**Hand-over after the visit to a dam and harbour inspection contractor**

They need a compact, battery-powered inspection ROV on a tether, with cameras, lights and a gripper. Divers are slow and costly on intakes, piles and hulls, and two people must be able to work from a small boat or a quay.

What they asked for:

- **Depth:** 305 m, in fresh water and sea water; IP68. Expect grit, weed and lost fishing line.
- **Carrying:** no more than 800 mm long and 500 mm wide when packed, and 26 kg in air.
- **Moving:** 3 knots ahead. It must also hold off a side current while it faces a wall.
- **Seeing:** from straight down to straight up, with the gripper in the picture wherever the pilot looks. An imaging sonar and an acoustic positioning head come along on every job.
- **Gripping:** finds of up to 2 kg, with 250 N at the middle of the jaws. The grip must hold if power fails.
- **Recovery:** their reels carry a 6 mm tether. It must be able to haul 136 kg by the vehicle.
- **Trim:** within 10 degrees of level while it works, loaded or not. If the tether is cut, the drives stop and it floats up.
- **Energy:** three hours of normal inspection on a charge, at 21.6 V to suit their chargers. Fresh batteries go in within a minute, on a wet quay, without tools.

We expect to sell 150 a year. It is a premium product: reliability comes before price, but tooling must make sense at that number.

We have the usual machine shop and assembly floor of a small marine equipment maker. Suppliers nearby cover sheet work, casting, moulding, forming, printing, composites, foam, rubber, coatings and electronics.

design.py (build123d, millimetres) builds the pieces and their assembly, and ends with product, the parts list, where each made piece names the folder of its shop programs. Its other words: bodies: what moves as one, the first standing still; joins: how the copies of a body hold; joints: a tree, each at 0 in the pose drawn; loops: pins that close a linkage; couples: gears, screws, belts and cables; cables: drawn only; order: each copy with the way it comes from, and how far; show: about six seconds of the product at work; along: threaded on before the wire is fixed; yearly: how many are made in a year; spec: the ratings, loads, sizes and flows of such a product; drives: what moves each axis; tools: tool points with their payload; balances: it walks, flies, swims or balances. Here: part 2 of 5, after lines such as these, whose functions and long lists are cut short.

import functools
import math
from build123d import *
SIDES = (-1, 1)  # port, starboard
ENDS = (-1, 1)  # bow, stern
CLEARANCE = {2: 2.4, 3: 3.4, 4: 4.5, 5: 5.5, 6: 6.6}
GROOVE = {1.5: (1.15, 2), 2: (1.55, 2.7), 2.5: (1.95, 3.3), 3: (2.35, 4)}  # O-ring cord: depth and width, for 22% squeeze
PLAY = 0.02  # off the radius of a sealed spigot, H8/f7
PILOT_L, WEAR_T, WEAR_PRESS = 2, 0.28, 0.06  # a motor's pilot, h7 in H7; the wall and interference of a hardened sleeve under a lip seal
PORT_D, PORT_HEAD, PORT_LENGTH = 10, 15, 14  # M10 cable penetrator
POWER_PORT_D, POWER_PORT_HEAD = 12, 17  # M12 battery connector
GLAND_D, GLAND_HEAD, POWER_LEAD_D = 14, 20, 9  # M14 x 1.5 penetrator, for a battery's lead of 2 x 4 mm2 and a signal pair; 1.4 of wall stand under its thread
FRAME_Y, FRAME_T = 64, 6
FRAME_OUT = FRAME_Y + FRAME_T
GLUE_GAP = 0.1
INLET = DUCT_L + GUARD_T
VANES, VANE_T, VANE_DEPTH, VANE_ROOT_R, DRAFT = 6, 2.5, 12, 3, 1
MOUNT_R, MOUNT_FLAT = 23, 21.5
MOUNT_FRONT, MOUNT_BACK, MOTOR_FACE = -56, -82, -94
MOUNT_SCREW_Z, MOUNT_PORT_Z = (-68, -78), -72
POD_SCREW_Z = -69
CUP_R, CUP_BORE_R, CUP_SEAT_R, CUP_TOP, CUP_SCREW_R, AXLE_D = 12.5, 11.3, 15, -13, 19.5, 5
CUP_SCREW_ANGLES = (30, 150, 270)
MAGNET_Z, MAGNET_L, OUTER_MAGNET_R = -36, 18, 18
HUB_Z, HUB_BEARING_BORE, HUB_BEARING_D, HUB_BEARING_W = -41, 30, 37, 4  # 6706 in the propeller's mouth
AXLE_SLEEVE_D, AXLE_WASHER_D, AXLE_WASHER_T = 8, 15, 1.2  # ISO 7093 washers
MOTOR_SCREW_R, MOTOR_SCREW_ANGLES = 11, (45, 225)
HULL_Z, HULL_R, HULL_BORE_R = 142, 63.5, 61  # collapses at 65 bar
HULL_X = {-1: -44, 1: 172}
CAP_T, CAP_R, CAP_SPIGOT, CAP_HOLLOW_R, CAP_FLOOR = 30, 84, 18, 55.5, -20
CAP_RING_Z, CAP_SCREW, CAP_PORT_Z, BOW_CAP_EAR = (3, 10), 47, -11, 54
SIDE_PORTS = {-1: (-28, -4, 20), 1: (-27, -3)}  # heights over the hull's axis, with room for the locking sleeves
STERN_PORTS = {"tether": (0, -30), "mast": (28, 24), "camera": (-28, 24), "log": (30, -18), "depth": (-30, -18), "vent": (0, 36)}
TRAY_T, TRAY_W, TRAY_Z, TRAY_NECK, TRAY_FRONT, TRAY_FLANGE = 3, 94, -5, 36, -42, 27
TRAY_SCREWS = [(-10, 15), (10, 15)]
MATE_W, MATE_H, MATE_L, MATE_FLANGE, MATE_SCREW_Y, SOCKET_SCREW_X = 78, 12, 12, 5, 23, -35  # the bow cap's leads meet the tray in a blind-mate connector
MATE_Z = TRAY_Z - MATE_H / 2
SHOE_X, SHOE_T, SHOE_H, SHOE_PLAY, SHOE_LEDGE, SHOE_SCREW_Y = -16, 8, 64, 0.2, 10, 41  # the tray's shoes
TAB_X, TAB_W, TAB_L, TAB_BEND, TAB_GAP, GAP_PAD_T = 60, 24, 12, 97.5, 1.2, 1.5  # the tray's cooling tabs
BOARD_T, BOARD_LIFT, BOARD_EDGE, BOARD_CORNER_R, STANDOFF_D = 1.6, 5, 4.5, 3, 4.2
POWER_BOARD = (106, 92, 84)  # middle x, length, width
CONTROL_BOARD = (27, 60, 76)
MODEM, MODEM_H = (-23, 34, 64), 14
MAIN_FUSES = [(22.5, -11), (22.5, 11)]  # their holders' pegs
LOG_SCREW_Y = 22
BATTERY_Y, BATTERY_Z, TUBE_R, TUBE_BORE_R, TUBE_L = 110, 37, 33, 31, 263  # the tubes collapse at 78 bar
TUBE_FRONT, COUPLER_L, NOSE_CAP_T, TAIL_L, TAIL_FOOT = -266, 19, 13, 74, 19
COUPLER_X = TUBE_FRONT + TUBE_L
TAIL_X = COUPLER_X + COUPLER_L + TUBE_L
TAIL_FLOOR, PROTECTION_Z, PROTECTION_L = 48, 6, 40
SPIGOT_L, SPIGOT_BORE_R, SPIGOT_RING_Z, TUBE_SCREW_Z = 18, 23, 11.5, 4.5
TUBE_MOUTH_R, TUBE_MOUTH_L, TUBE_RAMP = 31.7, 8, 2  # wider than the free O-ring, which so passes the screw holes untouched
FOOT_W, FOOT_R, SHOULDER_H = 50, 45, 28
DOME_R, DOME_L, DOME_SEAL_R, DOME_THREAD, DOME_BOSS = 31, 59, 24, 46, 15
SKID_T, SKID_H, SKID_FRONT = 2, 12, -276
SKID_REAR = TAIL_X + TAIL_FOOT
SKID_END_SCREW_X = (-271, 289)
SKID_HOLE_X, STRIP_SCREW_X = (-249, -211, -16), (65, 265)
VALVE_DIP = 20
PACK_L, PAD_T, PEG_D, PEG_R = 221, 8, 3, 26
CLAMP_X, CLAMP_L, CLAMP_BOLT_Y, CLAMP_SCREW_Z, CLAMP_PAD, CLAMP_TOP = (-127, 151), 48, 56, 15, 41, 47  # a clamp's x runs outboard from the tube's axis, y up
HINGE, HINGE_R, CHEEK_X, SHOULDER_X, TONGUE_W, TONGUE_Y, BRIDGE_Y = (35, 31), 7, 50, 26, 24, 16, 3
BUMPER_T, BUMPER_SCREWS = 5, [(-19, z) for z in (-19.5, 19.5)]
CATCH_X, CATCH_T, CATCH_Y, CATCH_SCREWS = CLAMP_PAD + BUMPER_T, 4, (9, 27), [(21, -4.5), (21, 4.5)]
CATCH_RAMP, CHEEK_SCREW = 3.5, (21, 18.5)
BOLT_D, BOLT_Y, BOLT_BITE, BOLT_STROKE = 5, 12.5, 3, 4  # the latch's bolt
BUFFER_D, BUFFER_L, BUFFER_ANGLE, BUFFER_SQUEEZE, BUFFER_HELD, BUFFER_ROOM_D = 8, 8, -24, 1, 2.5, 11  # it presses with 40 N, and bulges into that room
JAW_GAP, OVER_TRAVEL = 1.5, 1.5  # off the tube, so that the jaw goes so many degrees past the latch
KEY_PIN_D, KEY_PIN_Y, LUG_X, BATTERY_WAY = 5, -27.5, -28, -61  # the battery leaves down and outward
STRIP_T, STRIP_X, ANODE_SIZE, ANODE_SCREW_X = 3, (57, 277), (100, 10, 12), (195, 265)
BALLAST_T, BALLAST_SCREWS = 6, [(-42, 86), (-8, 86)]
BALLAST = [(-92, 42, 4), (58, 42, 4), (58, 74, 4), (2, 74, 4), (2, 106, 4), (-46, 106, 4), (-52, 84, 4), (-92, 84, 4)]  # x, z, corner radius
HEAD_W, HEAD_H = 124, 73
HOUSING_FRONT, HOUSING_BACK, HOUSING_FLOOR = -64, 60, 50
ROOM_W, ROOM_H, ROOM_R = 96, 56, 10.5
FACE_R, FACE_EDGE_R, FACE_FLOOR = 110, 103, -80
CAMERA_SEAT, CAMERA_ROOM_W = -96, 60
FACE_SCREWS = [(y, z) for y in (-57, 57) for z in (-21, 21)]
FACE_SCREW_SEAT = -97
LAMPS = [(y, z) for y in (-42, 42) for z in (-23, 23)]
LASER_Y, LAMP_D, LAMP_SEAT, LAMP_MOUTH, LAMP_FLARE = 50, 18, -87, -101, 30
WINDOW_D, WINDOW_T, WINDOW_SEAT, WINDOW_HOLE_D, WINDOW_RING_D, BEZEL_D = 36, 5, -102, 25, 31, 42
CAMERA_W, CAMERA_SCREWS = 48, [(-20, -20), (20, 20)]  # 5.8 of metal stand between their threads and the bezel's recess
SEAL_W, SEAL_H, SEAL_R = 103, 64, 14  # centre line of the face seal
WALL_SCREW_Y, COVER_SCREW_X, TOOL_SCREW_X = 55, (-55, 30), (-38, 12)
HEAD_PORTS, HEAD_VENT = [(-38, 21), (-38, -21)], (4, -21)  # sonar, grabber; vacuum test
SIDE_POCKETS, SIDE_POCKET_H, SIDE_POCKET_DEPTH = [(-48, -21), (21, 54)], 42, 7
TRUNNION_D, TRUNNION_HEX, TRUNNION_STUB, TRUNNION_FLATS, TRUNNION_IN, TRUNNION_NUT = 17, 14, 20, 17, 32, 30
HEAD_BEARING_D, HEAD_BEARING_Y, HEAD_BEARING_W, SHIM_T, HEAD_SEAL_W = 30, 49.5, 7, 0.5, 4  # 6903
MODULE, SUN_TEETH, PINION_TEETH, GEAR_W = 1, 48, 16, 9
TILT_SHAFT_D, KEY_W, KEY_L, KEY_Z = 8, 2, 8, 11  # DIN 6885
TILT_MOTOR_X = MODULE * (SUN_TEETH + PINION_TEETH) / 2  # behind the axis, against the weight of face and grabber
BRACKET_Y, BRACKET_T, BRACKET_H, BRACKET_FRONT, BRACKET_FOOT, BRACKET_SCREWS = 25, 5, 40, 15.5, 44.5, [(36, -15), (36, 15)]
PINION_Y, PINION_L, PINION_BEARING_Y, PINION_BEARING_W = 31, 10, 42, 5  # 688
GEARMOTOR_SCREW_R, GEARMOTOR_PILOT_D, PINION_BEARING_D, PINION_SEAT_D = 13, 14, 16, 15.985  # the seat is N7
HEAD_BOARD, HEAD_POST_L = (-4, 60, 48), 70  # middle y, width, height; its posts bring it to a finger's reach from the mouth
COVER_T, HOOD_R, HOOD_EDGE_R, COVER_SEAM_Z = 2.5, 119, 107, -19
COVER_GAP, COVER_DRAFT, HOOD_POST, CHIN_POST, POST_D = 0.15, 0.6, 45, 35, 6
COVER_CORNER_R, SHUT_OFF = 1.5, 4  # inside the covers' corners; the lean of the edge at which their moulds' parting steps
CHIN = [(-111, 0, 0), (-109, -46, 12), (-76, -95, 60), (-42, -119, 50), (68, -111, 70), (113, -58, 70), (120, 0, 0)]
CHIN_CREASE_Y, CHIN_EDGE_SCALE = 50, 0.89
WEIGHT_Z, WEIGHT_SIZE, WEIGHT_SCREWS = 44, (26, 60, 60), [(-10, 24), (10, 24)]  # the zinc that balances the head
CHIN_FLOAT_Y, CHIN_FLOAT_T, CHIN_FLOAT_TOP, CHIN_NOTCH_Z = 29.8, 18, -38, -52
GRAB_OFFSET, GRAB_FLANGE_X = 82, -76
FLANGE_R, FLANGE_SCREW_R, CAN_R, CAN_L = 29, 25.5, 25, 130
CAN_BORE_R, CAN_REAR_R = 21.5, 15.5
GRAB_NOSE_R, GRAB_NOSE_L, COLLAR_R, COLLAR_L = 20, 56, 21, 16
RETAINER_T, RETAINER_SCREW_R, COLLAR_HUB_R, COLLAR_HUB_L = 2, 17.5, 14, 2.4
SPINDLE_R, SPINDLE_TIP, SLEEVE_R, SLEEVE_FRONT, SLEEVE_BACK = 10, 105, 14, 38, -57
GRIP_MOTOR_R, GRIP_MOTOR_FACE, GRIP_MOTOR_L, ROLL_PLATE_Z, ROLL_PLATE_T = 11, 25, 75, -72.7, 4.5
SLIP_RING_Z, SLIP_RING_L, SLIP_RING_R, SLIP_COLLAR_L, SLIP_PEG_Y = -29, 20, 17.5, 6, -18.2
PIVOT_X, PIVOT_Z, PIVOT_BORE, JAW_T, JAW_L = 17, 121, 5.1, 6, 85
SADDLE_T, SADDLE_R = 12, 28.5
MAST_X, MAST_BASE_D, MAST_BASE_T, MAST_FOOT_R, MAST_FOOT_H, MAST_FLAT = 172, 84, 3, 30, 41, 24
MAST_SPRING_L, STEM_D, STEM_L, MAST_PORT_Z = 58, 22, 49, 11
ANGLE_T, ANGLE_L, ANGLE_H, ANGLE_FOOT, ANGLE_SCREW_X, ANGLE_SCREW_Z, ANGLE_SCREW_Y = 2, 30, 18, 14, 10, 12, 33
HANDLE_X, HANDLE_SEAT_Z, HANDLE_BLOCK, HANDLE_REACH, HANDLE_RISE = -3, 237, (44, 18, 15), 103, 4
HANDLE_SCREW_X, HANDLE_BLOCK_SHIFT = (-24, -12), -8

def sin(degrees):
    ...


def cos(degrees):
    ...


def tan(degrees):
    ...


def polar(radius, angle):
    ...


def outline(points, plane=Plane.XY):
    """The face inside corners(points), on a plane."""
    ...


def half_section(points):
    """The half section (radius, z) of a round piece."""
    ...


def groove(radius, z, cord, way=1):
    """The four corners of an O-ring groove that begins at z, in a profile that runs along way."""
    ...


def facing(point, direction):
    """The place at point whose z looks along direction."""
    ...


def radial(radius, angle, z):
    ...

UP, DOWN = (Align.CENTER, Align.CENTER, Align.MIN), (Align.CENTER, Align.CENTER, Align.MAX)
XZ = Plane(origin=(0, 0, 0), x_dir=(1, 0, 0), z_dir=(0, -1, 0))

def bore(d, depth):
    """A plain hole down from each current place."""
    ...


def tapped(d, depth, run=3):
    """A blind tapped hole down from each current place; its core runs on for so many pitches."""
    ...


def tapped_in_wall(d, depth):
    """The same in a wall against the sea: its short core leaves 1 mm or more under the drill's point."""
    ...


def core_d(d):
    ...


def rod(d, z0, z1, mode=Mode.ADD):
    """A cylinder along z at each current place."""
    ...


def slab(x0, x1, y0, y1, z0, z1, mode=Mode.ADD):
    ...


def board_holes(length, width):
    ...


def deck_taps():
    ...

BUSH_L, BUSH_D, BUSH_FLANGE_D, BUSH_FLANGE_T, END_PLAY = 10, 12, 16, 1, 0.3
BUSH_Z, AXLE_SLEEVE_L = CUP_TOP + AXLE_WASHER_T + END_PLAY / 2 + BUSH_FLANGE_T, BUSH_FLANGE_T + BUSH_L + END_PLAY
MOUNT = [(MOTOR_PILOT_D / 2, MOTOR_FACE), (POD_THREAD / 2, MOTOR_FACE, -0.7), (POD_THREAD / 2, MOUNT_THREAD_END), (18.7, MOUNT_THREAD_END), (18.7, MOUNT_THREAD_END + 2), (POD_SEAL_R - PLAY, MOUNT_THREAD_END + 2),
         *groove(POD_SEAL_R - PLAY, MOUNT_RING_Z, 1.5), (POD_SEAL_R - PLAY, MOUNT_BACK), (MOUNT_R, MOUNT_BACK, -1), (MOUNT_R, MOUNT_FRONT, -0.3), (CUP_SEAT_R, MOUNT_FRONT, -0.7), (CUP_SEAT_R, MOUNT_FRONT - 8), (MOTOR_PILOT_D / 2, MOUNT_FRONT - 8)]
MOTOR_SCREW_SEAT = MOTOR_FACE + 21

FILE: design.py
def make_motor_mount():
    """Its reamed bore centres the motor's pilot on the cup's bearing."""
    with BuildPart() as mount:
        revolve(half_section(MOUNT), Axis.Z)
        for s in SIDES:
            slab(s * MOUNT_FLAT, s * 30, -20, 20, MOUNT_BACK, MOUNT_FRONT, Mode.SUBTRACT)
        slab(-20, 20, MOUNT_FLAT, 30, MOUNT_BACK, MOUNT_FRONT, Mode.SUBTRACT)
        with Locations(*(radial(MOUNT_FLAT, a, z) for a in (0, 180) for z in MOUNT_SCREW_Z)):
            tapped(4, 8)
        with Locations(radial(MOUNT_R, -90, POD_SCREW_Z)):
            tapped_in_wall(3, 7)
        with Locations(radial(MOUNT_FLAT, 90, MOUNT_PORT_Z)):
            bore(PORT_D, 8)
            bore(core_d(PORT_D), MOUNT_FLAT - 3)
        with Locations((0, MOTOR_SCREW_R)):  # the motor's leads
            rod(6, MOTOR_FACE, MOUNT_PORT_Z, Mode.SUBTRACT)
        with Locations(*(polar(MOTOR_SCREW_R, a) for a in MOTOR_SCREW_ANGLES)):
            rod(CLEARANCE[3], MOTOR_FACE, MOUNT_FRONT, Mode.SUBTRACT)
            rod(6, MOTOR_SCREW_SEAT, MOUNT_FRONT, Mode.SUBTRACT)
        with Locations(*((*polar(CUP_SCREW_R, a), MOUNT_FRONT) for a in CUP_SCREW_ANGLES)):
            tapped(3, 7)
    return mount.part


CUP_RING_Z, CUP_BEARING_Z, CLIP_Z = MOUNT_FRONT - 4.5, MOUNT_FRONT - 7, CUP_TOP + 2 * AXLE_WASHER_T + AXLE_SLEEVE_L
CUP = [(12, CUP_BEARING_Z, -0.3), (CUP_SEAT_R - PLAY, CUP_BEARING_Z, -0.5), *groove(CUP_SEAT_R - PLAY, CUP_RING_Z, 1.5), (CUP_SEAT_R - PLAY, MOUNT_FRONT), (MOUNT_R, MOUNT_FRONT, -0.3), (MOUNT_R, -INLET, -0.3),
       (CUP_R + 3.4, -INLET), (CUP_R + 3.4, HUB_Z - END_PLAY, -0.3), (HUB_BEARING_BORE / 2 - 0.01, HUB_Z - END_PLAY), (HUB_BEARING_BORE / 2 - 0.01, HUB_Z + HUB_BEARING_W + END_PLAY, -0.3), (CUP_R, HUB_Z + HUB_BEARING_W + END_PLAY),
       (CUP_R, CUP_TOP, 1), (AXLE_D / 2 - 0.03, CUP_TOP), (AXLE_D / 2 - 0.03, CLIP_Z), (2, CLIP_Z), (2, CLIP_Z + 0.75), (AXLE_D / 2 - 0.03, CLIP_Z + 0.75),
       (AXLE_D / 2 - 0.03, CLIP_Z + 3, -0.4), (0, CLIP_Z + 3), (0, CUP_TOP - 3.5), (CUP_BORE_R, CUP_TOP - 3.5, 0.5), (CUP_BORE_R, CUP_BEARING_Z + 6.5), (12, CUP_BEARING_Z + 6.5)]


def make_barrier_cup():
    """Keeps the motor dry between the two magnet rings, and carries the propeller's axle. The ball bearing floats on its step, so that the thrust goes by the washers."""
    with BuildPart() as cup:
        revolve(half_section(CUP), Axis.Z)
        with Locations(*((*polar(CUP_SCREW_R, a), -INLET) for a in CUP_SCREW_ANGLES)):
            bore(CLEARANCE[3], 4)
    return cup.part


CARRIER_BACK, CARRIER_BORE_END = -84, -66
CARRIER = [(2.5, CARRIER_BACK), (5.8, CARRIER_BACK, -0.3), (5.8, CUP_BEARING_Z - 1), (6.005, CUP_BEARING_Z - 0.5), (6.005, CUP_BEARING_Z + 6), (7.5, CUP_BEARING_Z + 6), (7.5, MAGNET_Z - 3), (9, MAGNET_Z - 3), (9, MAGNET_Z), (6.97, MAGNET_Z),
           (6.97, MAGNET_Z + MAGNET_L, -0.4), (0, MAGNET_Z + MAGNET_L), (0, CARRIER_BORE_END), (2.5, CARRIER_BORE_END)]


def make_magnet_carrier():
    with BuildPart() as carrier:
        revolve(half_section(CARRIER), Axis.Z)
        with Locations(radial(6, 90, MOUNT_PORT_Z)):
            bore(3, 6)
    return carrier.part


# Hull

HULL_L = HULL_X[1] - HULL_X[-1]
HULL_TUBE = [(HULL_BORE_R, 0, -1), (HULL_R, 0, -0.5), (HULL_R, HULL_L, -0.5), (HULL_BORE_R, HULL_L, -1)]
CAP = [(0, -CAP_T), (CAP_R, -CAP_T), (CAP_R, 0), (HULL_BORE_R - 2 * PLAY, 0), *(p for z in CAP_RING_Z for p in groove(HULL_BORE_R - 2 * PLAY, z, 3)), (HULL_BORE_R - 2 * PLAY, CAP_SPIGOT, -1),
       (CAP_HOLLOW_R, CAP_SPIGOT, -1), (CAP_HOLLOW_R, CAP_FLOOR, 1), (0, CAP_FLOOR)]


def make_hull_tube():
    with BuildPart() as tube:
        revolve(half_section(HULL_TUBE), Axis.Z)
    return tube.part


def cap_body(end):
    with BuildPart() as cap:
        revolve(half_section(CAP), Axis.Z)
        with BuildSketch() as sides:
            Rectangle(2 * FRAME_Y, 2 * (FRAME_Y if end > 0 else BOW_CAP_EAR))
            if end < 0:  # cut back for trim
                Circle(HULL_R)
                fillet([v for v in sides.vertices() if abs(v.X) < HULL_R - 1 and abs(v.Y) < HULL_R - 1], 12)
        extrude(amount=CAP_T + 1, both=True, mode=Mode.INTERSECT)
        with Locations(*(facing((s * FRAME_Y, y, -CAP_T / 2), (s, 0, 0)) for s in SIDES for y in (-CAP_SCREW, CAP_SCREW))):
            tapped(6, 12)
        for k, y in enumerate(SIDE_PORTS[end]):
            with Locations(*(facing((s * FRAME_Y, y, CAP_PORT_Z), (s, 0, 0)) for s in SIDES)):
                bore(GLAND_D if end > 0 and k == 0 else PORT_D, 24)
    return cap.part


def make_bow_cap():
    body = cap_body(-1)
    with BuildPart() as cap:
        add(body)
        with Locations(*((s * MATE_SCREW_Y, MATE_Z, CAP_FLOOR) for s in SIDES)):
            tapped_in_wall(3, 6)
    return cap.part


def make_stern_cap():
    body = cap_body(1)
    with BuildPart() as cap:
        add(body)
        with Locations(*((-y, z, CAP_FLOOR) for y, z in STERN_PORTS.values())):
            bore(PORT_D, CAP_T + CAP_FLOOR)
        with Locations(*((y, z, CAP_FLOOR) for y, z in TRAY_SCREWS)):
            tapped_in_wall(4, 6.1)
        with Locations(*(facing((s * LOG_SCREW_Y, -FRAME_Y, -CAP_T / 2), (0, -1, 0)) for s in SIDES)):
            tapped_in_wall(4, 7.1)
    return cap.part


TRAY_BACK = HULL_X[1] - CAP_FLOOR
TRAY_SHOULDER = HULL_X[1] - 6
TRAY_BEND_R = 4


def tray_posts():
    posts = [(x + dx, y) for x, length, width in (POWER_BOARD, CONTROL_BOARD) for dx, y in board_holes(length, width)]
    return posts + [(MODEM[0], s * (MODEM[2] / 2 - BOARD_EDGE)) for s in SIDES]


def tray_fixings():
    """The screws of the bow socket and of the shoes."""
    return [(x, s * y) for x, y in ((SOCKET_SCREW_X, MATE_SCREW_Y), (SHOE_X, SHOE_SCREW_Y)) for s in SIDES]


def tray_deck():
    return outline([(TRAY_FRONT, -TRAY_W / 2, 5), (TRAY_SHOULDER, -TRAY_W / 2, 3), (TRAY_SHOULDER, TRAY_W / 2, 3), (TRAY_FRONT, TRAY_W / 2, 5)])


TAB_RUN = TAB_L + (TRAY_BEND_R + TRAY_T) * tan(TAB_BEND / 2)  # from the corner of the bend to the tab's tip
TAB_Y = (HULL_BORE_R - TAB_GAP - TRAY_Z * sin(TAB_BEND - 90)) / cos(TAB_BEND - 90)


def tab_section(side):
    """y and z of a cooling tab, which is bent up to lie along the hull's bore."""
    tip, inward = Vector(TAB_Y, 0) + Vector(polar(TAB_RUN, TAB_BEND)), Vector(polar(TRAY_T, TAB_BEND + 90))
    points = [(TRAY_W / 2, 0), (TAB_Y, 0, TRAY_BEND_R + TRAY_T), (tip.X, tip.Y), tuple(tip + inward)[:2], (TAB_Y - TRAY_T * tan(TAB_BEND / 2), TRAY_T, TRAY_BEND_R), (TRAY_W / 2, TRAY_T)]
    return [(side * y, *rest) for y, *rest in points]


def make_tray():
    """Its underside is z = 0. Its flange is screwed to the stern cap; its two tabs press on the hull through soft pads, which steady it and take the drivers' 15 W to the sea at 2.2 K a watt."""
    with BuildPart() as tray:
        extrude(tray_deck(), amount=TRAY_T)
        for s in SIDES:
            extrude(outline(tab_section(s), Plane.YZ.offset(TAB_X)), amount=TAB_W / 2, both=True)
        inside = TRAY_BACK - TRAY_T
        extrude(outline([(TRAY_SHOULDER, 0), (TRAY_BACK, 0, TRAY_BEND_R + TRAY_T), (TRAY_BACK, TRAY_FLANGE), (inside, TRAY_FLANGE), (inside, TRAY_T, TRAY_BEND_R), (TRAY_SHOULDER, TRAY_T)], XZ), amount=TRAY_NECK / 2, both=True)
        with Locations(*((x, y, TRAY_T) for x, y in tray_posts())):
            bore(STANDOFF_D, TRAY_T)
        with Locations(*((x, y, TRAY_T) for x, y in tray_fixings())):
            bore(CLEARANCE[3], TRAY_T)
        with Locations(*(facing((TRAY_BACK, y, z - TRAY_Z), (1, 0, 0)) for y, z in TRAY_SCREWS)):
            bore(CLEARANCE[4], TRAY_T)
    return tray.part


def make_tray_shoe():
    """Lies against the tray's edge and in the hull's bore, whose axis is the origin. The pair holds the tray's free end within 0.4 of its place, whatever the flange's bend"""
    edge, lip = TRAY_W / 2, TRAY_W / 2 - SHOE_LEDGE
    with BuildPart() as shoe:
        with BuildSketch():
            add(outline([(edge, -SHOE_H / 2), (HULL_R, -SHOE_H / 2), (HULL_R, SHOE_H / 2), (edge, SHOE_H / 2, 1), (edge, TRAY_Z), (lip, TRAY_Z, 1), (lip, TRAY_Z - SHOE_LEDGE, 3)]))
            Circle(HULL_BORE_R - SHOE_PLAY, mode=Mode.INTERSECT)
            with Locations((edge - 1.6, TRAY_Z)):  # clears the tray's corner
                Circle(1.6, mode=Mode.SUBTRACT)
        extrude(amount=SHOE_T / 2, both=True)
        with Locations(facing((SHOE_SCREW_Y, TRAY_Z, 0), (0, 1, 0))):
            tapped(3, 8)
    return shoe.part


def bare_board(length, width, pegs=()):
    with BuildPart() as board:
        with BuildSketch():
            RectangleRounded(length, width, BOARD_CORNER_R)
            with Locations(*board_holes(length, width)):
                Circle(1.6, mode=Mode.SUBTRACT)
            for peg in pegs:
                with Locations(peg):
                    Circle(1.2, mode=Mode.SUBTRACT)
        extrude(amount=BOARD_T)
    return board.part


def make_power_board():
    return bare_board(*POWER_BOARD[1:], MAIN_FUSES)


def make_control_board():
    return bare_board(*CONTROL_BOARD[1:])


def make_head_board():
    return bare_board(*HEAD_BOARD[1:])


# Battery

TUBE_END = [(TUBE_BORE_R, TUBE_MOUTH_L + TUBE_RAMP), (TUBE_MOUTH_R, TUBE_MOUTH_L), (TUBE_MOUTH_R, 0, -0.3), (TUBE_R, 0, -0.3)]
BATTERY_TUBE = [*TUBE_END, *((r, TUBE_L - z, *edge) for r, z, *edge in TUBE_END[::-1])]
SKID_SCREW_Y = SKID_H / 2 - BATTERY_Z


def make_battery_tube():
    with BuildPart() as tube:
        revolve(half_section(BATTERY_TUBE), Axis.Z)
        with Locations(*(radial(TUBE_R, a, z) for a in (0, 180) for z in (TUBE_SCREW_Z, TUBE_L - TUBE_SCREW_Z))):
            bore(CLEARANCE[3], 5)
    return tube.part


def spigot(z, way):
    """Profile of a sealed spigot from its shoulder at z, out along way, to the mouth of its bore."""
    r, step = TUBE_BORE_R - PLAY, TUBE_MOUTH_R - PLAY
    return [(p[0], z + way * p[1], *p[2:]) for p in [(step, 0), (step, TUBE_MOUTH_L - 0.5), (r, TUBE_MOUTH_L + 0.2), *groove(r, SPIGOT_RING_Z, 2.5), (r, SPIGOT_L, -1), (SPIGOT_BORE_R, SPIGOT_L, -0.5)]]


def cap_flange(shoulders):
    """The tube's circle with a foot beside each skid, and square shoulders on the nose cap."""
    w = FOOT_W / 2
    with BuildSketch() as flange:
        Circle(TUBE_R)
        add(outline([(-w, 0), (-w, 1 - BATTERY_Z, 1), (12 - w, 1 - BATTERY_Z), (0, -26), (w - 12, 1 - BATTERY_Z), (w, 1 - BATTERY_Z, 1), (w, 0)]))
        if shoulders:
            add(outline([(-TUBE_R, 0), (TUBE_R, 0), (TUBE_R, SHOULDER_H, 1), (-TUBE_R, SHOULDER_H, 1)]))
        fillet([v for v in flange.vertices() if abs(math.hypot(v.X, v.Y) - TUBE_R) < 1e-4 and abs(v.Y) > 1], 6)
    return flange.sketch


def spigot_screws(z, way):
    return [radial(TUBE_MOUTH_R, a, z + way * TUBE_SCREW_Z) for a in (0, 180)]


def foot_screws(z):
    return [facing((s * FOOT_W / 2, SKID_SCREW_Y, z), (s, 0, 0)) for s in SIDES]


DOME_RING_Z, LED_SEAT = -NOSE_CAP_T - 4, -NOSE_CAP_T - DOME_BOSS
LED_SCREW_X, LED_LEAD_Y = 12, -14
NOSE_CAP = [(0, LED_SEAT), (DOME_THREAD / 2, LED_SEAT, -1), (DOME_THREAD / 2, LED_SEAT + 6.5), (21.8, LED_SEAT + 6.5), (21.8, LED_SEAT + 9), (DOME_SEAL_R - 0.05, LED_SEAT + 9), *groove(DOME_SEAL_R - 0.05, DOME_RING_Z, 2),
            (DOME_SEAL_R - 0.05, -NOSE_CAP_T), (FOOT_R, -NOSE_CAP_T), (FOOT_R, 0), *spigot(0, 1), (SPIGOT_BORE_R, 4 - NOSE_CAP_T, 0.5), (18, 4 - NOSE_CAP_T), (18, LED_SEAT + 11), (0, LED_SEAT + 11)]


def make_nose_cap():
    flange = cap_flange(True)
    with BuildPart() as cap:
        revolve(half_section(NOSE_CAP), Axis.Z)
        extrude(flange, amount=100, both=True, mode=Mode.INTERSECT)
        with Locations(*spigot_screws(0, 1)):
            tapped_in_wall(3, 5.7)
        with Locations(*foot_screws(SKID_END_SCREW_X[0] - TUBE_FRONT)):
            tapped(3, 6)
        with Locations(*(facing((s * LED_SCREW_X, 0, LED_SEAT), (0, 0, -1)) for s in SIDES)):
            tapped(3, 6)
        with Locations((0, LED_LEAD_Y)):
            rod(5, LED_SEAT, 0, Mode.SUBTRACT)
    return cap.part


COUPLER = [*spigot(0, -1)[::-1], (FOOT_R, 0), (FOOT_R, COUPLER_L), *spigot(COUPLER_L, 1)]
SPOT_R = TUBE_R - 1.5
COUPLER_PORTS = [(90, POWER_PORT_D, POWER_PORT_HEAD), (180 + VALVE_DIP, PORT_D, PORT_HEAD)]  # connector, relief valve


def make_coupler():
    flange = cap_flange(False)
    with BuildPart() as coupler:
        revolve(half_section(COUPLER), Axis.Z)
        extrude(flange, amount=100, both=True, mode=Mode.INTERSECT)
        with Locations(*spigot_screws(0, -1), *spigot_screws(COUPLER_L, 1)):
            tapped_in_wall(3, 5.7)
        with Locations((0, PEG_R, COUPLER_L + SPIGOT_L)):  # keys the cell pack
            bore(PEG_D + 0.2, 4)
        with Locations(*foot_screws(COUPLER_L / 2)):
            tapped(5, 7.5)
        for a, d, head in COUPLER_PORTS:
            with Locations(radial(SPOT_R, a, COUPLER_L / 2)):
                bore(d, 14)
                rod(head + 1, 0, 5, Mode.SUBTRACT)
    return coupler.part

TAIL_CAP = [*spigot(0, -1)[::-1], (FOOT_R, 0), (FOOT_R, TAIL_FOOT), (TUBE_R, TAIL_FOOT), (TUBE_R, TAIL_L, 20), (0, TAIL_L), (0, TAIL_FLOOR), (SPIGOT_BORE_R, TAIL_FLOOR, 0.5)]


def make_tail_cap():
    flange = cap_flange(False)
    with BuildPart() as cap:
        revolve(half_section(TAIL_CAP), Axis.Z)
        extrude(flange, amount=100, both=True, mode=Mode.INTERSECT)
        with Locations(*spigot_screws(0, -1)):
            tapped_in_wall(3, 5.7)
        with Locations(*foot_screws(SKID_END_SCREW_X[1] - TAIL_X)):
            tapped(3, 6)
    return cap.part


DOME_THREAD_Z, DOME_CORE_R = (-6.5, -DOME_BOSS - 1), 22.2
DOME = [(0, -DOME_L), (17, -DOME_L, 22), (DOME_R, -33, 55), (DOME_R, 0, -0.5), (DOME_SEAL_R, 0, -0.7), (DOME_SEAL_R, DOME_THREAD_Z[0]), (DOME_THREAD / 2, DOME_THREAD_Z[0]), (DOME_THREAD / 2, DOME_THREAD_Z[1]),
        (DOME_CORE_R, DOME_THREAD_Z[1]), (DOME_CORE_R, -28, 30), (12, -48, 2), (0, -48)]


def make_dome():
    with BuildPart() as dome:
        revolve(half_section(DOME), Axis.Z)
    return dome.part


def skid_holes():
    """x along the vehicle, diameter."""
    return [(x, CLEARANCE[3]) for x in SKID_END_SCREW_X] + [(x, 3.5) for x in SKID_HOLE_X] + [(x, CLEARANCE[5]) for x in {COUPLER_X + COUPLER_L / 2, *STRIP_SCREW_X, *ANODE_SCREW_X}]


def make_skid():
    """Its notch takes the pin in the after clamp, so that the battery seats in one place and one way round."""
    with BuildPart() as skid:
        with BuildSketch():
            add(outline([(SKID_FRONT, 0, 2), (SKID_REAR, 0, 2), (SKID_REAR, SKID_H, 1), (SKID_FRONT, SKID_H, 1)]))
            with Locations((CLAMP_X[1], BATTERY_Z + KEY_PIN_Y + 5)):
                SlotCenterToCenter(10, KEY_PIN_D + 0.6, rotation=90, mode=Mode.SUBTRACT)
        extrude(amount=SKID_T)
        for x, d in skid_holes():
            with Locations((x, SKID_H / 2, SKID_T)):
                bore(d, SKID_T)
    return skid.part


def make_trim_strip():
    """On the outer skid: more or fewer of them level the vehicle."""
    with BuildPart() as strip:
        extrude(outline([(STRIP_X[0], 0.5, 1), (STRIP_X[1], 0.5, 1), (STRIP_X[1], SKID_H - 0.5, 1), (STRIP_X[0], SKID_H - 0.5, 1)]), amount=STRIP_T)
        with Locations(*((x, SKID_H / 2, STRIP_T) for x in STRIP_SCREW_X)):
            bore(CLEARANCE[5], STRIP_T)
    return strip.part


def make_sea_ballast():
    """Hangs on a frame plate behind the battery, under the centre of buoyancy; it comes off for fresh water"""
    with BuildPart() as plate:
        extrude(outline(BALLAST), amount=BALLAST_T)
        with Locations(*((x, z, BALLAST_T) for x, z in BALLAST_SCREWS)):
            bore(CLEARANCE[5], BALLAST_T)
    return plate.part


PAD_R, PAD_BORE_R = TUBE_BORE_R - 0.2, SPIGOT_BORE_R - 2


def make_pack_pad():
    """Sponge ring, squeezed by a quarter, that keeps the cell pack from sliding"""
    with BuildPart() as pad:
        with BuildSketch():
            Circle(PAD_R)
            Circle(PAD_BORE_R, mode=Mode.SUBTRACT)
        extrude(amount=PAD_T)
    return pad.part


CLAMP_BACK, CHEEK_Z, HEEL_R = FRAME_OUT - BATTERY_Y, TONGUE_W / 2 + 0.6, 1
BOLT_AT = (CATCH_X - BOLT_D / 2, BOLT_Y)
HEEL = Vector(CHEEK_X - HINGE[0] - HEEL_R, HINGE_R - HEEL_R)
CLAMP_SWING = math.degrees(math.acos((SHOULDER_X + HEEL_R - HINGE[0]) / HEEL.length) - math.atan2(HEEL.Y, HEEL.X))
BUFFER_SEAT = radial(TUBE_R + BUFFER_L - BUFFER_SQUEEZE, BUFFER_ANGLE, 0) * Rot(180, 0, 0)


def make_clamp_saddle():
    """Bolted to the frame. It lies over the tube; its tongue carries the jaw's hinge and the catch plate."""
    top, foot = CLAMP_BOLT_Y + 6, KEY_PIN_Y - 5.5
    with BuildPart() as saddle:
        with BuildSketch():
            add(outline([(CLAMP_BACK, foot, 2), (LUG_X, foot, 1), (LUG_X, -24), (LUG_X - 2.5, -20, 6), (LUG_X - 2.5, 0), (0, TONGUE_Y), (CATCH_X, TONGUE_Y, 1), (CATCH_X, HINGE[1] + HINGE_R, 6), (SHOULDER_X, CLAMP_TOP),
                         (CLAMP_BACK + 8, CLAMP_TOP, 5.5), (CLAMP_BACK + 8, top, 2), (CLAMP_BACK, top)]))
            Circle(TUBE_R, mode=Mode.SUBTRACT)
        extrude(amount=CLAMP_L / 2, both=True)
        for s in SIDES:
            slab(SHOULDER_X, CHEEK_X, 0, top, s * TONGUE_W / 2, s * CLAMP_L, Mode.SUBTRACT)
        with Locations((*HINGE, TONGUE_W / 2)):
            bore(PIVOT_BORE, TONGUE_W)
        with Locations(*(facing((CATCH_X, y, z), (1, 0, 0)) for y, z in CATCH_SCREWS)):
            tapped(4, 14.2)
        with Locations(facing((LUG_X, KEY_PIN_Y, 0), (1, 0, 0))):
            bore(KEY_PIN_D - 0.1, LUG_X - CLAMP_BACK)
        with Locations(*(facing((CLAMP_BACK + 8, CLAMP_BOLT_Y, s * CLAMP_SCREW_Z), (1, 0, 0)) for s in SIDES)):
            bore(CLEARANCE[5], 8)
    return saddle.part


def make_clamp_jaw():
    """Swings down under the tube, which only its buffer touches, until the latch in one of its cheeks springs behind the catch plate with 0.5 to spare. Open, its heel rests on the saddle's shoulder."""
    inner, top = HINGE[0] - HINGE_R, HINGE[1] + HINGE_R
    with BuildPart() as jaw:
        with BuildSketch():
            add(outline([(inner, 0), (inner, top, HINGE_R), (CHEEK_X, top, HEEL_R), (CHEEK_X, BRIDGE_Y + 1, 2), (CLAMP_PAD, BRIDGE_Y + 1, 3.5), (CLAMP_PAD, -23, 1), (20, -23)]))
            Circle(TUBE_R + JAW_GAP, mode=Mode.SUBTRACT)
        extrude(amount=CLAMP_L / 2, both=True)
        slab(0, CHEEK_X, BRIDGE_Y, top, -CHEEK_Z, CHEEK_Z, Mode.SUBTRACT)
        with Locations((*HINGE, CLAMP_L / 2)):
            bore(PIVOT_BORE, CLAMP_L)
        with Locations((*BOLT_AT, CLAMP_L / 2)):
            bore(8, CLAMP_L / 2)
        with Locations(*(facing((CLAMP_PAD, y, z), (1, 0, 0)) for y, z in BUMPER_SCREWS)):
            bore(4, 20)
        with Locations(facing((CHEEK_X, *CHEEK_SCREW), (1, 0, 0))):
            tapped(4, 9.5)
        with Locations(BUFFER_SEAT):
            rod(BUFFER_D - 0.3, 0, BUFFER_HELD, Mode.SUBTRACT)
            rod(BUFFER_ROOM_D, BUFFER_HELD, BUFFER_L, Mode.SUBTRACT)
    return jaw.part


BUMPER_RIB_Y, BUMPER_SOCKET = (-22, -14, -6), (-6, 19)


def make_bumper():
    """Ribbed rubbing plate on a clamp's jaw; x along the tube, y up, z outboard."""
    with BuildPart() as bumper:
        extrude(outline([(-18, -29), (18, -29), (CLAMP_L / 2, -23), (CLAMP_L / 2, 0, 2), (-CLAMP_L / 2, 0, 2), (-CLAMP_L / 2, -23)]), amount=BUMPER_T)
        with BuildSketch(Plane.XY.offset(BUMPER_T)), Locations(*((0, y) for y in BUMPER_RIB_Y)):
            SlotOverall(27, 4.5)
        extrude(amount=-1.5, mode=Mode.SUBTRACT)
        with Locations(*((z, y, BUMPER_T) for y, z in BUMPER_SCREWS)):
            bore(CLEARANCE[4], BUMPER_T)
        with Locations(*((s * BUMPER_SOCKET[1], BUMPER_SOCKET[0], BUMPER_T) for s in SIDES)):
            bore(7, BUMPER_T)
    return bumper.part


def make_catch_plate():
    """Its lower edge hangs below the saddle's tongue. The latch's bolt rides up the ramp on its side, and drops behind it."""
    with BuildPart() as catch:
        extrude(outline([(s * TONGUE_W / 2, y, 1) for s, y in ((-1, CATCH_Y[0]), (1, CATCH_Y[0]), (1, CATCH_Y[1]), (-1, CATCH_Y[1]))]), amount=CATCH_T)
        side = -TONGUE_W / 2
        extrude(outline([(side, CATCH_T - CATCH_RAMP), (side + CATCH_RAMP, CATCH_T), (side, CATCH_T)], XZ), amount=-CATCH_Y[1], mode=Mode.SUBTRACT)
        with Locations(*((z, y, CATCH_T) for y, z in CATCH_SCREWS)):
            bore(CLEARANCE[4], CATCH_T)
    return catch.part


# Mast and handle


def make_mast_base():
    with BuildPart() as base:
        rod(MAST_BASE_D, 0, MAST_BASE_T)
        with Locations(*((x - MAST_X, y, MAST_BASE_T) for x, y in deck_taps())):
            bore(CLEARANCE[3], MAST_BASE_T)
    return base.part


MAST_FOOT = [(5.1, 0), (MAST_FOOT_R, 0), (MAST_FOOT_R, MAST_FOOT_H, -5), (6, MAST_FOOT_H), (6, MAST_FOOT_H - 16), (5.1, MAST_FOOT_H - 16)]
MAST_BACK, MAST_LOCK_Z = 27, 33


def make_mast_foot():
    """Its bore is potted once the lead is in."""
    with BuildPart() as foot:
        revolve(half_section(MAST_FOOT), Axis.Z)
        slab(-MAST_BACK, MAST_BACK, -MAST_FLAT, MAST_FLAT, 0, MAST_FOOT_H, Mode.INTERSECT)
        with Locations(*(facing((e * ANGLE_SCREW_X, s * MAST_FLAT, ANGLE_SCREW_Z), (0, s, 0)) for e in ENDS for s in SIDES)):
            tapped(4, 8)
        with Locations(radial(MAST_BACK, 0, MAST_PORT_Z)):
            bore(PORT_D, 11)
            bore(core_d(PORT_D), MAST_BACK)
        with Locations(radial(MAST_FLAT, -90, MAST_LOCK_Z)):
            bore(9, 12)
            bore(5, MAST_FLAT - 4)
    return foot.part


def make_mast_angle():
    """The heel of the angle is the origin; y points away from the mast."""
    with BuildPart() as angle:
        extrude(outline([(0, 0, 2 * ANGLE_T), (ANGLE_FOOT, 0), (ANGLE_FOOT, ANGLE_T), (ANGLE_T, ANGLE_T, ANGLE_T), (ANGLE_T, ANGLE_H), (0, ANGLE_H)], Plane.YZ), amount=ANGLE_L / 2, both=True)
        with Locations(*((e * ANGLE_SCREW_X, ANGLE_SCREW_Y - MAST_FLAT, ANGLE_T) for e in ENDS)):
            bore(CLEARANCE[3], ANGLE_T)
        with Locations(*(facing((k * ANGLE_SCREW_X, ANGLE_T, ANGLE_SCREW_Z), (0, 1, 0)) for k in (-1, 0, 1))):
            bore(CLEARANCE[4], ANGLE_T)
    return angle.part


STEM_TOP = STEM_L + 16
STEM = [(6, 0), (STEM_D / 2, 0, -0.5), (STEM_D / 2, STEM_TOP, -0.5), (5.1, STEM_TOP), (5.1, 16), (6, 16)]


def make_mast_stem():
    with BuildPart() as stem:
        revolve(half_section(STEM), Axis.Z)
    return stem.part


HANDLE_PIVOT_D, HANDLE_SCREW_SINK = 5, 3.5


def make_handle_block():
    """The pivot is the origin."""
    length, width, height = HANDLE_BLOCK
    with BuildPart() as block:
        with Locations((HANDLE_BLOCK_SHIFT, 0, 0)):
            Box(length, width, height)
        fillet(block.edges().filter_by(Axis.Z), 2)
        with Locations(*((x - HANDLE_X, 0, height / 2) for x in HANDLE_SCREW_X)):
            bore(CLEARANCE[3], height)
            bore(6, HANDLE_SCREW_SINK)
        with Locations(facing((0, width / 2, 0), (0, 1, 0))):
            bore(HANDLE_PIVOT_D + 0.1, width)
    return block.part


# Head

ACROSS = Plane(origin=(0, 0, 0), x_dir=(0, 1, 0), z_dir=(1, 0, 0))  # y and z of the head


def forward(x, places):
    """Places (y, z) on the plane x, looking the way the camera looks."""
    return [facing((x, y, z), (-1, 0, 0)) for y, z in places]


def wall_screws(xs, way):
    return [facing((x, s * WALL_SCREW_Y, way * HEAD_H / 2), (0, 0, way)) for x in xs for s in SIDES]


def head_board_holes():
    return [(HEAD_BOARD[0] + y, z) for y, z in board_holes(*HEAD_BOARD[1:])]


def weight_screws(x):
    return [facing((x, y, z), (1, 0, 0)) for y, z in WEIGHT_SCREWS]


def make_head_housing():
    with BuildPart() as housing:
        slab(HOUSING_FRONT, HOUSING_BACK, -HEAD_W / 2, HEAD_W / 2, -HEAD_H / 2, HEAD_H / 2)
        with BuildSketch(ACROSS.offset(HOUSING_FRONT)):
            RectangleRounded(ROOM_W, ROOM_H, ROOM_R)
        extrude(amount=HOUSING_FLOOR - HOUSING_FRONT, mode=Mode.SUBTRACT)
        with Locations(*(facing((0, s * HEAD_W / 2, 0), (0, s, 0)) for s in SIDES)):
            bore(HEAD_BEARING_D, HEAD_W / 2 - HEAD_BEARING_Y)
            bore(25, 20)
            with Locations((0, 0, -0.5)):
                Cone(HEAD_BEARING_D / 2, HEAD_BEARING_D / 2 + 0.5, 0.5, align=UP, mode=Mode.SUBTRACT)
        with Locations(*forward(HOUSING_FRONT, FACE_SCREWS), *wall_screws(COVER_SCREW_X + TOOL_SCREW_X, 1), *wall_screws(COVER_SCREW_X + TOOL_SCREW_X, -1)):
            tapped(4, 9.2)
        for s in SIDES:
            with BuildSketch(XZ.offset(s * HEAD_W / 2)):
                for x0, x1 in SIDE_POCKETS:
                    with Locations(((x0 + x1) / 2, 0)):
                        RectangleRounded(x1 - x0, SIDE_POCKET_H, 8.5)
            extrude(amount=-s * SIDE_POCKET_DEPTH, mode=Mode.SUBTRACT)
        with Locations(*(facing((HOUSING_BACK, y, z), (1, 0, 0)) for y, z in [*HEAD_PORTS, HEAD_VENT])):
            bore(PORT_D, HOUSING_BACK - HOUSING_FLOOR)
        with Locations(*forward(HOUSING_FLOOR, BRACKET_SCREWS), *weight_screws(HOUSING_BACK)):
            tapped_in_wall(4, 6.1)
        with Locations(*forward(HOUSING_FLOOR, head_board_holes())):
            tapped(3, 5.5)
    return housing.part


def barrel(crown, edge, width):
    """Half section of a barrel about y."""
    arc = Edge.make_three_point_arc((0, -width / 2, -edge), (0, 0, -crown), (0, width / 2, -edge))
    return Face(Wire([arc, *Wire.make_polygon([arc @ 1, (0, width / 2, 0), (0, -width / 2, 0), arc @ 0], close=False).edges()]))


LASERS = [(s * LASER_Y, 0) for s in SIDES]
LAMP_TAP, LAMP_CORE = 10, 12.5


def make_face_plate():
    with BuildPart() as face:
        revolve(barrel(FACE_R, FACE_EDGE_R, HEAD_W), Axis.Y)
        slab(-FACE_R - 1, HOUSING_FRONT, -HEAD_W, HEAD_W, -HEAD_H / 2, HEAD_H / 2, Mode.INTERSECT)
        with BuildSketch(ACROSS.offset(HOUSING_FRONT)):
            RectangleRounded(ROOM_W, ROOM_H, ROOM_R)
        extrude(amount=FACE_FLOOR - HOUSING_FRONT, mode=Mode.SUBTRACT)
        with BuildSketch(ACROSS.offset(FACE_FLOOR)):
            RectangleRounded(CAMERA_ROOM_W, ROOM_H, ROOM_R)
        extrude(amount=CAMERA_SEAT - FACE_FLOOR, mode=Mode.SUBTRACT)
        depth, width = GROOVE[2]
        with BuildSketch(ACROSS.offset(HOUSING_FRONT)):
            RectangleRounded(SEAL_W + width, SEAL_H + width, SEAL_R + width / 2)
            RectangleRounded(SEAL_W - width, SEAL_H - width, SEAL_R - width / 2, mode=Mode.SUBTRACT)
        extrude(amount=-depth, mode=Mode.SUBTRACT)
        with Locations(*forward(WINDOW_SEAT, [(0, 0)])):
            rod(BEZEL_D, 0, 20, Mode.SUBTRACT)
            bore(WINDOW_HOLE_D, 40)
        with BuildSketch(ACROSS.offset(WINDOW_SEAT)):
            Circle((WINDOW_RING_D + width) / 2)
            Circle((WINDOW_RING_D - width) / 2, mode=Mode.SUBTRACT)
        extrude(amount=depth, mode=Mode.SUBTRACT)
        with Locations(*forward(LAMP_SEAT, LAMPS + LASERS)):
            rod(LAMP_D + 0.2, 0, 30, Mode.SUBTRACT)
            bore(PORT_D, LAMP_TAP)
            bore(core_d(PORT_D), LAMP_CORE)
        with Locations(*forward(LAMP_MOUTH, LAMPS + LASERS)):
            Cone(LAMP_D / 2 + 0.1, LAMP_D / 2 + 0.1 + 8 * tan(LAMP_FLARE), 8, align=UP, mode=Mode.SUBTRACT)
        with Locations(*forward(FACE_SCREW_SEAT, FACE_SCREWS)):
            bore(CLEARANCE[4], HOUSING_FRONT - FACE_SCREW_SEAT)
            rod(7.5, 0, 15, Mode.SUBTRACT)
        with Locations(*(facing((CAMERA_SEAT, y, z), (1, 0, 0)) for y, z in CAMERA_SCREWS)):
            tapped(3, 6)
    return face.part


BEZEL_H = WINDOW_T + 1.2
BEZEL = [(WINDOW_D / 2 + 0.1, 0), (BEZEL_D / 2 + 0.025, 0, -0.5), (BEZEL_D / 2 + 0.025, BEZEL_H, -0.3), (WINDOW_D / 2 - 1.5, BEZEL_H), (WINDOW_D / 2 - 1.5, WINDOW_T), (WINDOW_D / 2 + 0.1, WINDOW_T)]


def make_bezel():
    """Pressed in, it keeps the window down on its O-ring until the sea does."""
    with BuildPart() as bezel:
        revolve(half_section(BEZEL), Axis.Z)
    return bezel.part


def drafted_width(inset, way):
    """All between a cover's side walls, which lean in from the seam."""
    near, far = HEAD_W / 2 - inset, HEAD_W / 2 - inset - 150 * tan(COVER_DRAFT)
    z = COVER_SEAM_Z + way * COVER_GAP
    return Solid.extrude(outline([(-near, z), (near, z), (far, z + way * 150), (-far, z + way * 150)], ACROSS.offset(-150)), (300, 0, 0))


def cover_wells(post, way):
    """Cups that reach down from a cover's skin to its posts, and their hollows."""
    rise = 60
    with BuildPart() as cups, Locations(*wall_screws(COVER_SCREW_X, way)), Locations((0, 0, post)):
        Cone(6, 6 + rise * tan(DRAFT), rise, align=UP)
    with BuildPart() as wells, Locations(*wall_screws(COVER_SCREW_X, way)), Locations((0, 0, post + COVER_T)):
        Cone(3.9, 3.9 + rise * tan(COVER_DRAFT), rise, align=UP)
        Cylinder(CLEARANCE[4] / 2, COVER_T, align=DOWN)
    return cups.part, wells.part


def cover_hollow(body):
    """The inside of a cover, rounded along its side walls and creases."""
    with BuildPart() as hollow:
        add(body)
        lengthwise = [e for e in hollow.edges() if abs(e.center().Z - COVER_SEAM_Z) > 1 and abs((e @ 0).Y - (e @ 1).Y) < COVER_T]
        fillet([e for e in lengthwise if abs(e.center().Y) > CHIN_CREASE_Y - 1], COVER_CORNER_R)
    return hollow.part


def cover_notch(way):
    """Where a cover's side walls give way to the housing and the face plate."""
    z, back = way * HEAD_H / 2, HOUSING_BACK + 0.5
    return Solid.extrude(outline([(-150, z), (back, z), (back + HEAD_H * tan(SHUT_OFF), -z), (-150, -z)], XZ.offset(100)), (0, 200, 0))


def hood_body(inset):
    """A barrel, which runs on straight to the seam."""
    section = barrel(HOOD_R - inset, HOOD_EDGE_R - 1.08 * inset, HEAD_W).rotate(Axis.Y, 90 + DRAFT)
    with BuildPart() as body:
        revolve(section, Axis.Y, 180 - 2 * DRAFT)
        for end, face in zip(ENDS, (section, section.rotate(Axis.Y, 180 - 2 * DRAFT))):
            extrude(face, amount=30, dir=(end * sin(DRAFT), 0, -cos(DRAFT)))
        slab(-5, 5, -HEAD_W / 2, HEAD_W / 2, -30, 5)
        add(drafted_width(inset, 1), mode=Mode.INTERSECT)
    return body.part


def make_hood():
    """Covers the sonar, and the back of the head."""
    cups, wells = cover_wells(HOOD_POST, 1)
    outer, inner = hood_body(0), cover_hollow(hood_body(COVER_T))
    with BuildPart() as hood:
        add(outer)
        add(inner - cups, mode=Mode.SUBTRACT)
        add(cover_notch(1), mode=Mode.SUBTRACT)
        extrude(outline([(-56.5, 30), (56.5, 30), (55.7, 72, 20), (40, 96, 18), (-40, 96, 18), (-55.7, 72, 20)], ACROSS.offset(-63)), amount=-70, mode=Mode.SUBTRACT)
        add(wells, mode=Mode.SUBTRACT)
    return hood.part


def chin_section(size, inset):
    k = size - inset / (115 if size == 1 else 75)
    return outline([tuple(k * v for v in point) for point in CHIN])


def chin_body(inset):
    with BuildPart() as body:
        for y, size in ((-HEAD_W / 2, CHIN_EDGE_SCALE), (-CHIN_CREASE_Y, 1), (CHIN_CREASE_Y, 1), (HEAD_W / 2, CHIN_EDGE_SCALE)):
            with BuildSketch(XZ.offset(y)):
                add(chin_section(size, inset))
        loft(ruled=True)
        add(drafted_width(inset, -1), mode=Mode.INTERSECT)
    return body.part


def make_chin():
    """Covers the grabber's motors."""
    cups, wells = cover_wells(CHIN_POST, -1)
    outer, inner, w = chin_body(0), cover_hollow(chin_body(COVER_T)), FLANGE_R + 2.5
    with BuildPart() as chin:
        add(outer)
        add(inner - cups, mode=Mode.SUBTRACT)
        add(cover_notch(-1), mode=Mode.SUBTRACT)
        slot = outline([(-130, -24), (-100, -24, 10), (-92, -w, 10), (-48, -w, 12), (-40, -13.5, 8), (73, -13.5, 12), (73, 13.5, 12), (-40, 13.5, 8), (-48, w, 12), (-92, w, 10), (-100, 24, 10), (-130, 24)], Plane.XY.offset(-30))
        add(Solid.extrude_taper(-slot, (0, 0, -100), COVER_DRAFT), mode=Mode.SUBTRACT)
        add(wells, mode=Mode.SUBTRACT)
    return chin.part


def make_chin_float():
    """Lies in the chin on either side of the grabber, with the head's x and z as x and y"""
    with BuildPart() as block:
        with BuildSketch():
            add(chin_section(1, COVER_T + GLUE_GAP))
            with Locations((0, CHIN_FLOAT_TOP)):
                Rectangle(300, 100, align=(Align.CENTER, Align.MIN), mode=Mode.SUBTRACT)
            with Locations(*((x, CHIN_FLOAT_TOP) for x in TOOL_SCREW_X)):
                RectangleRounded(SADDLE_T + 6, 2 * (CHIN_FLOAT_TOP - CHIN_NOTCH_Z), 5.5, mode=Mode.SUBTRACT)
        extrude(amount=CHIN_FLOAT_T)
    return block.part


TRUNNION_OUT, TRUNNION_HEX_END = FRAME_OUT + 12, ROOM_W / 2 - 0.5
HEAD_SHIM_Y = HEAD_BEARING_Y + HEAD_BEARING_W
TRUNNION_FLANGE_Y, TRUNNION_FLANGE_R = HEAD_SHIM_Y + SHIM_T + HEAD_SEAL_W + 0.3, HEAD_BEARING_D / 2 - 0.5
TRUNNION = [(4.25, TRUNNION_IN, -0.5), (8, TRUNNION_IN, -0.7), (8, TRUNNION_HEX_END), (TRUNNION_D / 2, TRUNNION_HEX_END, -0.5), (TRUNNION_D / 2, HEAD_SHIM_Y + 0.05), (TRUNNION_STUB / 2, HEAD_SHIM_Y + 0.05, -0.5),
            (TRUNNION_STUB / 2, TRUNNION_FLANGE_Y), (TRUNNION_FLANGE_R, TRUNNION_FLANGE_Y), (TRUNNION_FLANGE_R, FRAME_Y), (TRUNNION_STUB / 2, FRAME_Y),
            (TRUNNION_STUB / 2, FRAME_OUT - 3), (8.8, FRAME_OUT - 3), (8.8, FRAME_OUT - 0.5), (TRUNNION_STUB / 2, FRAME_OUT - 0.5), (TRUNNION_STUB / 2, TRUNNION_OUT, -1), (PORT_D / 2, TRUNNION_OUT), (PORT_D / 2, TRUNNION_OUT - 11), (4.25, TRUNNION_OUT - 11)]


def make_trunnion():
    """Hollow, for the head's leads; z is the distance from the vehicle's middle. Its shoulder passes the sea's 1020 N to the bearing."""
    with BuildPart() as trunnion:
        revolve(half_section(TRUNNION), Axis.Z)
        with BuildSketch(Plane.XY.offset(TRUNNION_HEX_END)):
            Circle(12)
            RegularPolygon(TRUNNION_HEX / 2 - 0.02, 6, major_radius=False, rotation=30, mode=Mode.SUBTRACT)
        extrude(amount=-20, mode=Mode.SUBTRACT)
        for s in SIDES:
            slab(s * TRUNNION_FLATS / 2, s * 12, -12, 12, FRAME_Y, TRUNNION_OUT, Mode.SUBTRACT)
    return trunnion.part


BACKLASH = 0.1


def gear_face(teeth):
    """Involute teeth of 20 degrees, one of them on +x."""
    pitch = MODULE * teeth / 2
    base, tip, root = pitch * cos(20), pitch + MODULE, pitch - 1.25 * MODULE
    involute = lambda r: math.degrees(math.sqrt(max(r * r / base**2 - 1, 0)) - math.acos(min(base / r, 1)))
    half = lambda r: 90 / teeth - math.degrees(BACKLASH / 2 / pitch) + involute(pitch) - involute(r)
    start = max(base, root)
    radii, edges = (start, (start + tip) / 2, tip), []
    for k in range(teeth):
        a = k * 360 / teeth
        rise, fall = ([polar(r, a + way * half(r)) for r in radii[::-way]] for way in (-1, 1))
        edges += [Edge.make_three_point_arc(*rise), Edge.make_line(rise[-1], fall[0]), Edge.make_three_point_arc(*fall)]
        gap = [fall[-1], polar(root, a + half(start)), polar(root, a + 360 / teeth - half(start)), polar(start, a + 360 / teeth - half(start))]
        edges += [Edge.make_line(p, q) for p, q in zip(gap, gap[1:]) if math.dist(p, q) > 1e-6]
    return Face(Wire(edges))


GEAR_L, GEAR_SCREW_Z, SUN_HUB_R = 15, 12, 14
SUN_R, PINION_R = (MODULE * (teeth / 2 + 1) for teeth in (SUN_TEETH, PINION_TEETH))
SUN_GEAR = [(TRUNNION_HEX / 2, 0), (SUN_R, 0), (SUN_R, GEAR_W), (SUN_HUB_R, GEAR_W), (SUN_HUB_R, GEAR_L, -0.3), (TRUNNION_HEX / 2, GEAR_L)]
PINION = [(TILT_SHAFT_D / 2, 0), (PINION_R, 0), (PINION_R, PINION_L), (TILT_SHAFT_D / 2, PINION_L)]
KEYWAY_TOP = TILT_SHAFT_D / 2 + 1


def make_sun_gear():
    """Fast on the starboard trunnion: the head's pinion climbs round it."""
    with BuildPart() as gear:
        revolve(half_section(SUN_GEAR), Axis.Z)
        extrude(gear_face(SUN_TEETH), amount=GEAR_L, mode=Mode.INTERSECT)
        with BuildSketch():
            RegularPolygon(TRUNNION_HEX / 2 + 0.01, 6, major_radius=False, rotation=30)
        extrude(amount=GEAR_L, mode=Mode.SUBTRACT)
        with Locations(radial(SUN_HUB_R, 0, GEAR_SCREW_Z)):
            bore(4, 8)
    return gear.part


def make_pinion():
    """Cut from quenched and tempered bar; the key drives it, and retaining compound keeps it in place."""
    with BuildPart() as gear:
        revolve(half_section(PINION), Axis.Z)
        extrude(gear_face(PINION_TEETH), amount=PINION_L, mode=Mode.INTERSECT)
        slab(0, KEYWAY_TOP, -KEY_W / 2, KEY_W / 2, 0, PINION_L, Mode.SUBTRACT)
    return gear.part


def gearmotor_screws():
    return [polar(GEARMOTOR_SCREW_R, a) for a in (45, 135, 225, 315)]


def make_motor_bracket():
    """A clevis, bored in line for the motor's pilot and the pinion's outer bearing: of 665 N across the teeth at peak torque, 240 reach the gear motor."""
    inner, outer = BRACKET_Y + BRACKET_T, PINION_BEARING_Y + PINION_BEARING_W
    with BuildPart() as bracket:
        extrude(outline([(BRACKET_FRONT, BRACKET_Y), (HOUSING_FLOOR, BRACKET_Y), (HOUSING_FLOOR, outer), (BRACKET_FRONT, outer), (BRACKET_FRONT, PINION_BEARING_Y), (BRACKET_FOOT, PINION_BEARING_Y),
                         (BRACKET_FOOT, inner), (BRACKET_FRONT, inner)]), amount=BRACKET_H / 2, both=True)
        with Locations(facing((TILT_MOTOR_X, outer, 0), (0, 1, 0))):
            bore(PINION_SEAT_D, PINION_BEARING_W)
            bore(GEARMOTOR_PILOT_D, outer - BRACKET_Y)
        with Locations(*(facing((TILT_MOTOR_X + x, outer, z), (0, 1, 0)) for x, z in gearmotor_screws())):
            bore(6, PINION_BEARING_W)
            bore(CLEARANCE[3], outer - BRACKET_Y)
        with Locations(*forward(BRACKET_FOOT, BRACKET_SCREWS)):
            bore(CLEARANCE[4], HOUSING_FLOOR - BRACKET_FOOT)
    return bracket.part


# Grabber

CANISTER = [(PORT_D / 2, -CAN_L), (CAN_R, -CAN_L, 6), (CAN_R, -10), (FLANGE_R, -10, -0.5), (FLANGE_R, 0, -0.3), (CAN_BORE_R, 0, -0.7), (CAN_BORE_R, ROLL_PLATE_Z),
            (CAN_REAR_R, ROLL_PLATE_Z), (CAN_REAR_R, 8 - CAN_L), (PORT_D / 2, 8 - CAN_L)]
ROLL_PLATE_SCREWS = [polar(18.5, a) for a in (30, 150, 270)]
FLANGE_SCREW_ANGLES = range(0, 360, 60)
RETAINER_SCREWS = [polar(RETAINER_SCREW_R, a) for a in FLANGE_SCREW_ANGLES]
SADDLE_Z = [GRAB_FLANGE_X - x for x in TOOL_SCREW_X]


def make_canister():
    with BuildPart() as canister:
        revolve(half_section(CANISTER), Axis.Z)
        with Locations(*(polar(FLANGE_SCREW_R, a) for a in FLANGE_SCREW_ANGLES)):
            tapped(3, 6.5)
        with Locations(*((x, y, ROLL_PLATE_Z) for x, y in ROLL_PLATE_SCREWS)):
            tapped(3, 6)
        with Locations(radial(CAN_R, -90, SADDLE_Z[1])):
            tapped_in_wall(4, 6.1)
    return canister.part


NOSE_BACK, NOSE_RING_Z, NOSE_WEB = -8, -5.5, SLEEVE_FRONT + 7
ROLL_SEAL_Z, SEAL_BACKING_R = GRAB_NOSE_L - 5.2, SPINDLE_R + WEAR_T + 0.15

GRABBER_NOSE = [(16, NOSE_BACK, -0.5), (CAN_BORE_R - PLAY, NOSE_BACK, -0.5), *groove(CAN_BORE_R - PLAY, NOSE_RING_Z, 1.5), (CAN_BORE_R - PLAY, 0), (FLANGE_R, 0, -0.3), (FLANGE_R, 5, -0.5), (GRAB_NOSE_R + 2, 5), (GRAB_NOSE_R, 22),
                (GRAB_NOSE_R, GRAB_NOSE_L, -0.3), (15, GRAB_NOSE_L, -0.5), (15, ROLL_SEAL_Z), (SEAL_BACKING_R, ROLL_SEAL_Z), (SEAL_BACKING_R, NOSE_WEB + 0.7), (13.5, NOSE_WEB + 0.7), (13.5, NOSE_WEB), (16, NOSE_WEB)]


def make_grabber_nose():
    """Its web backs the roll seal to within 0.15 of the wear sleeve."""
    with BuildPart() as nose:
        revolve(half_section(GRABBER_NOSE), Axis.Z)
        with Locations(*((*polar(FLANGE_SCREW_R, a), 5) for a in FLANGE_SCREW_ANGLES)):
            bore(CLEARANCE[3], 5)
        with Locations(facing((0, SLIP_PEG_Y, NOSE_BACK), (0, 0, -1))):  # keys the slip ring
            bore(2.1, 4)
        with Locations(*((x, y, GRAB_NOSE_L) for x, y in RETAINER_SCREWS)):
            tapped(2, 4.7)
    return nose.part


def make_seal_retainer():
    with BuildPart() as retainer:
        with BuildSketch():
            Circle(GRAB_NOSE_R)
            Circle(SPINDLE_R + 1.5, mode=Mode.SUBTRACT)
            with Locations(*RETAINER_SCREWS):
                Circle(CLEARANCE[2] / 2, mode=Mode.SUBTRACT)
        extrude(amount=RETAINER_T)
    return retainer.part
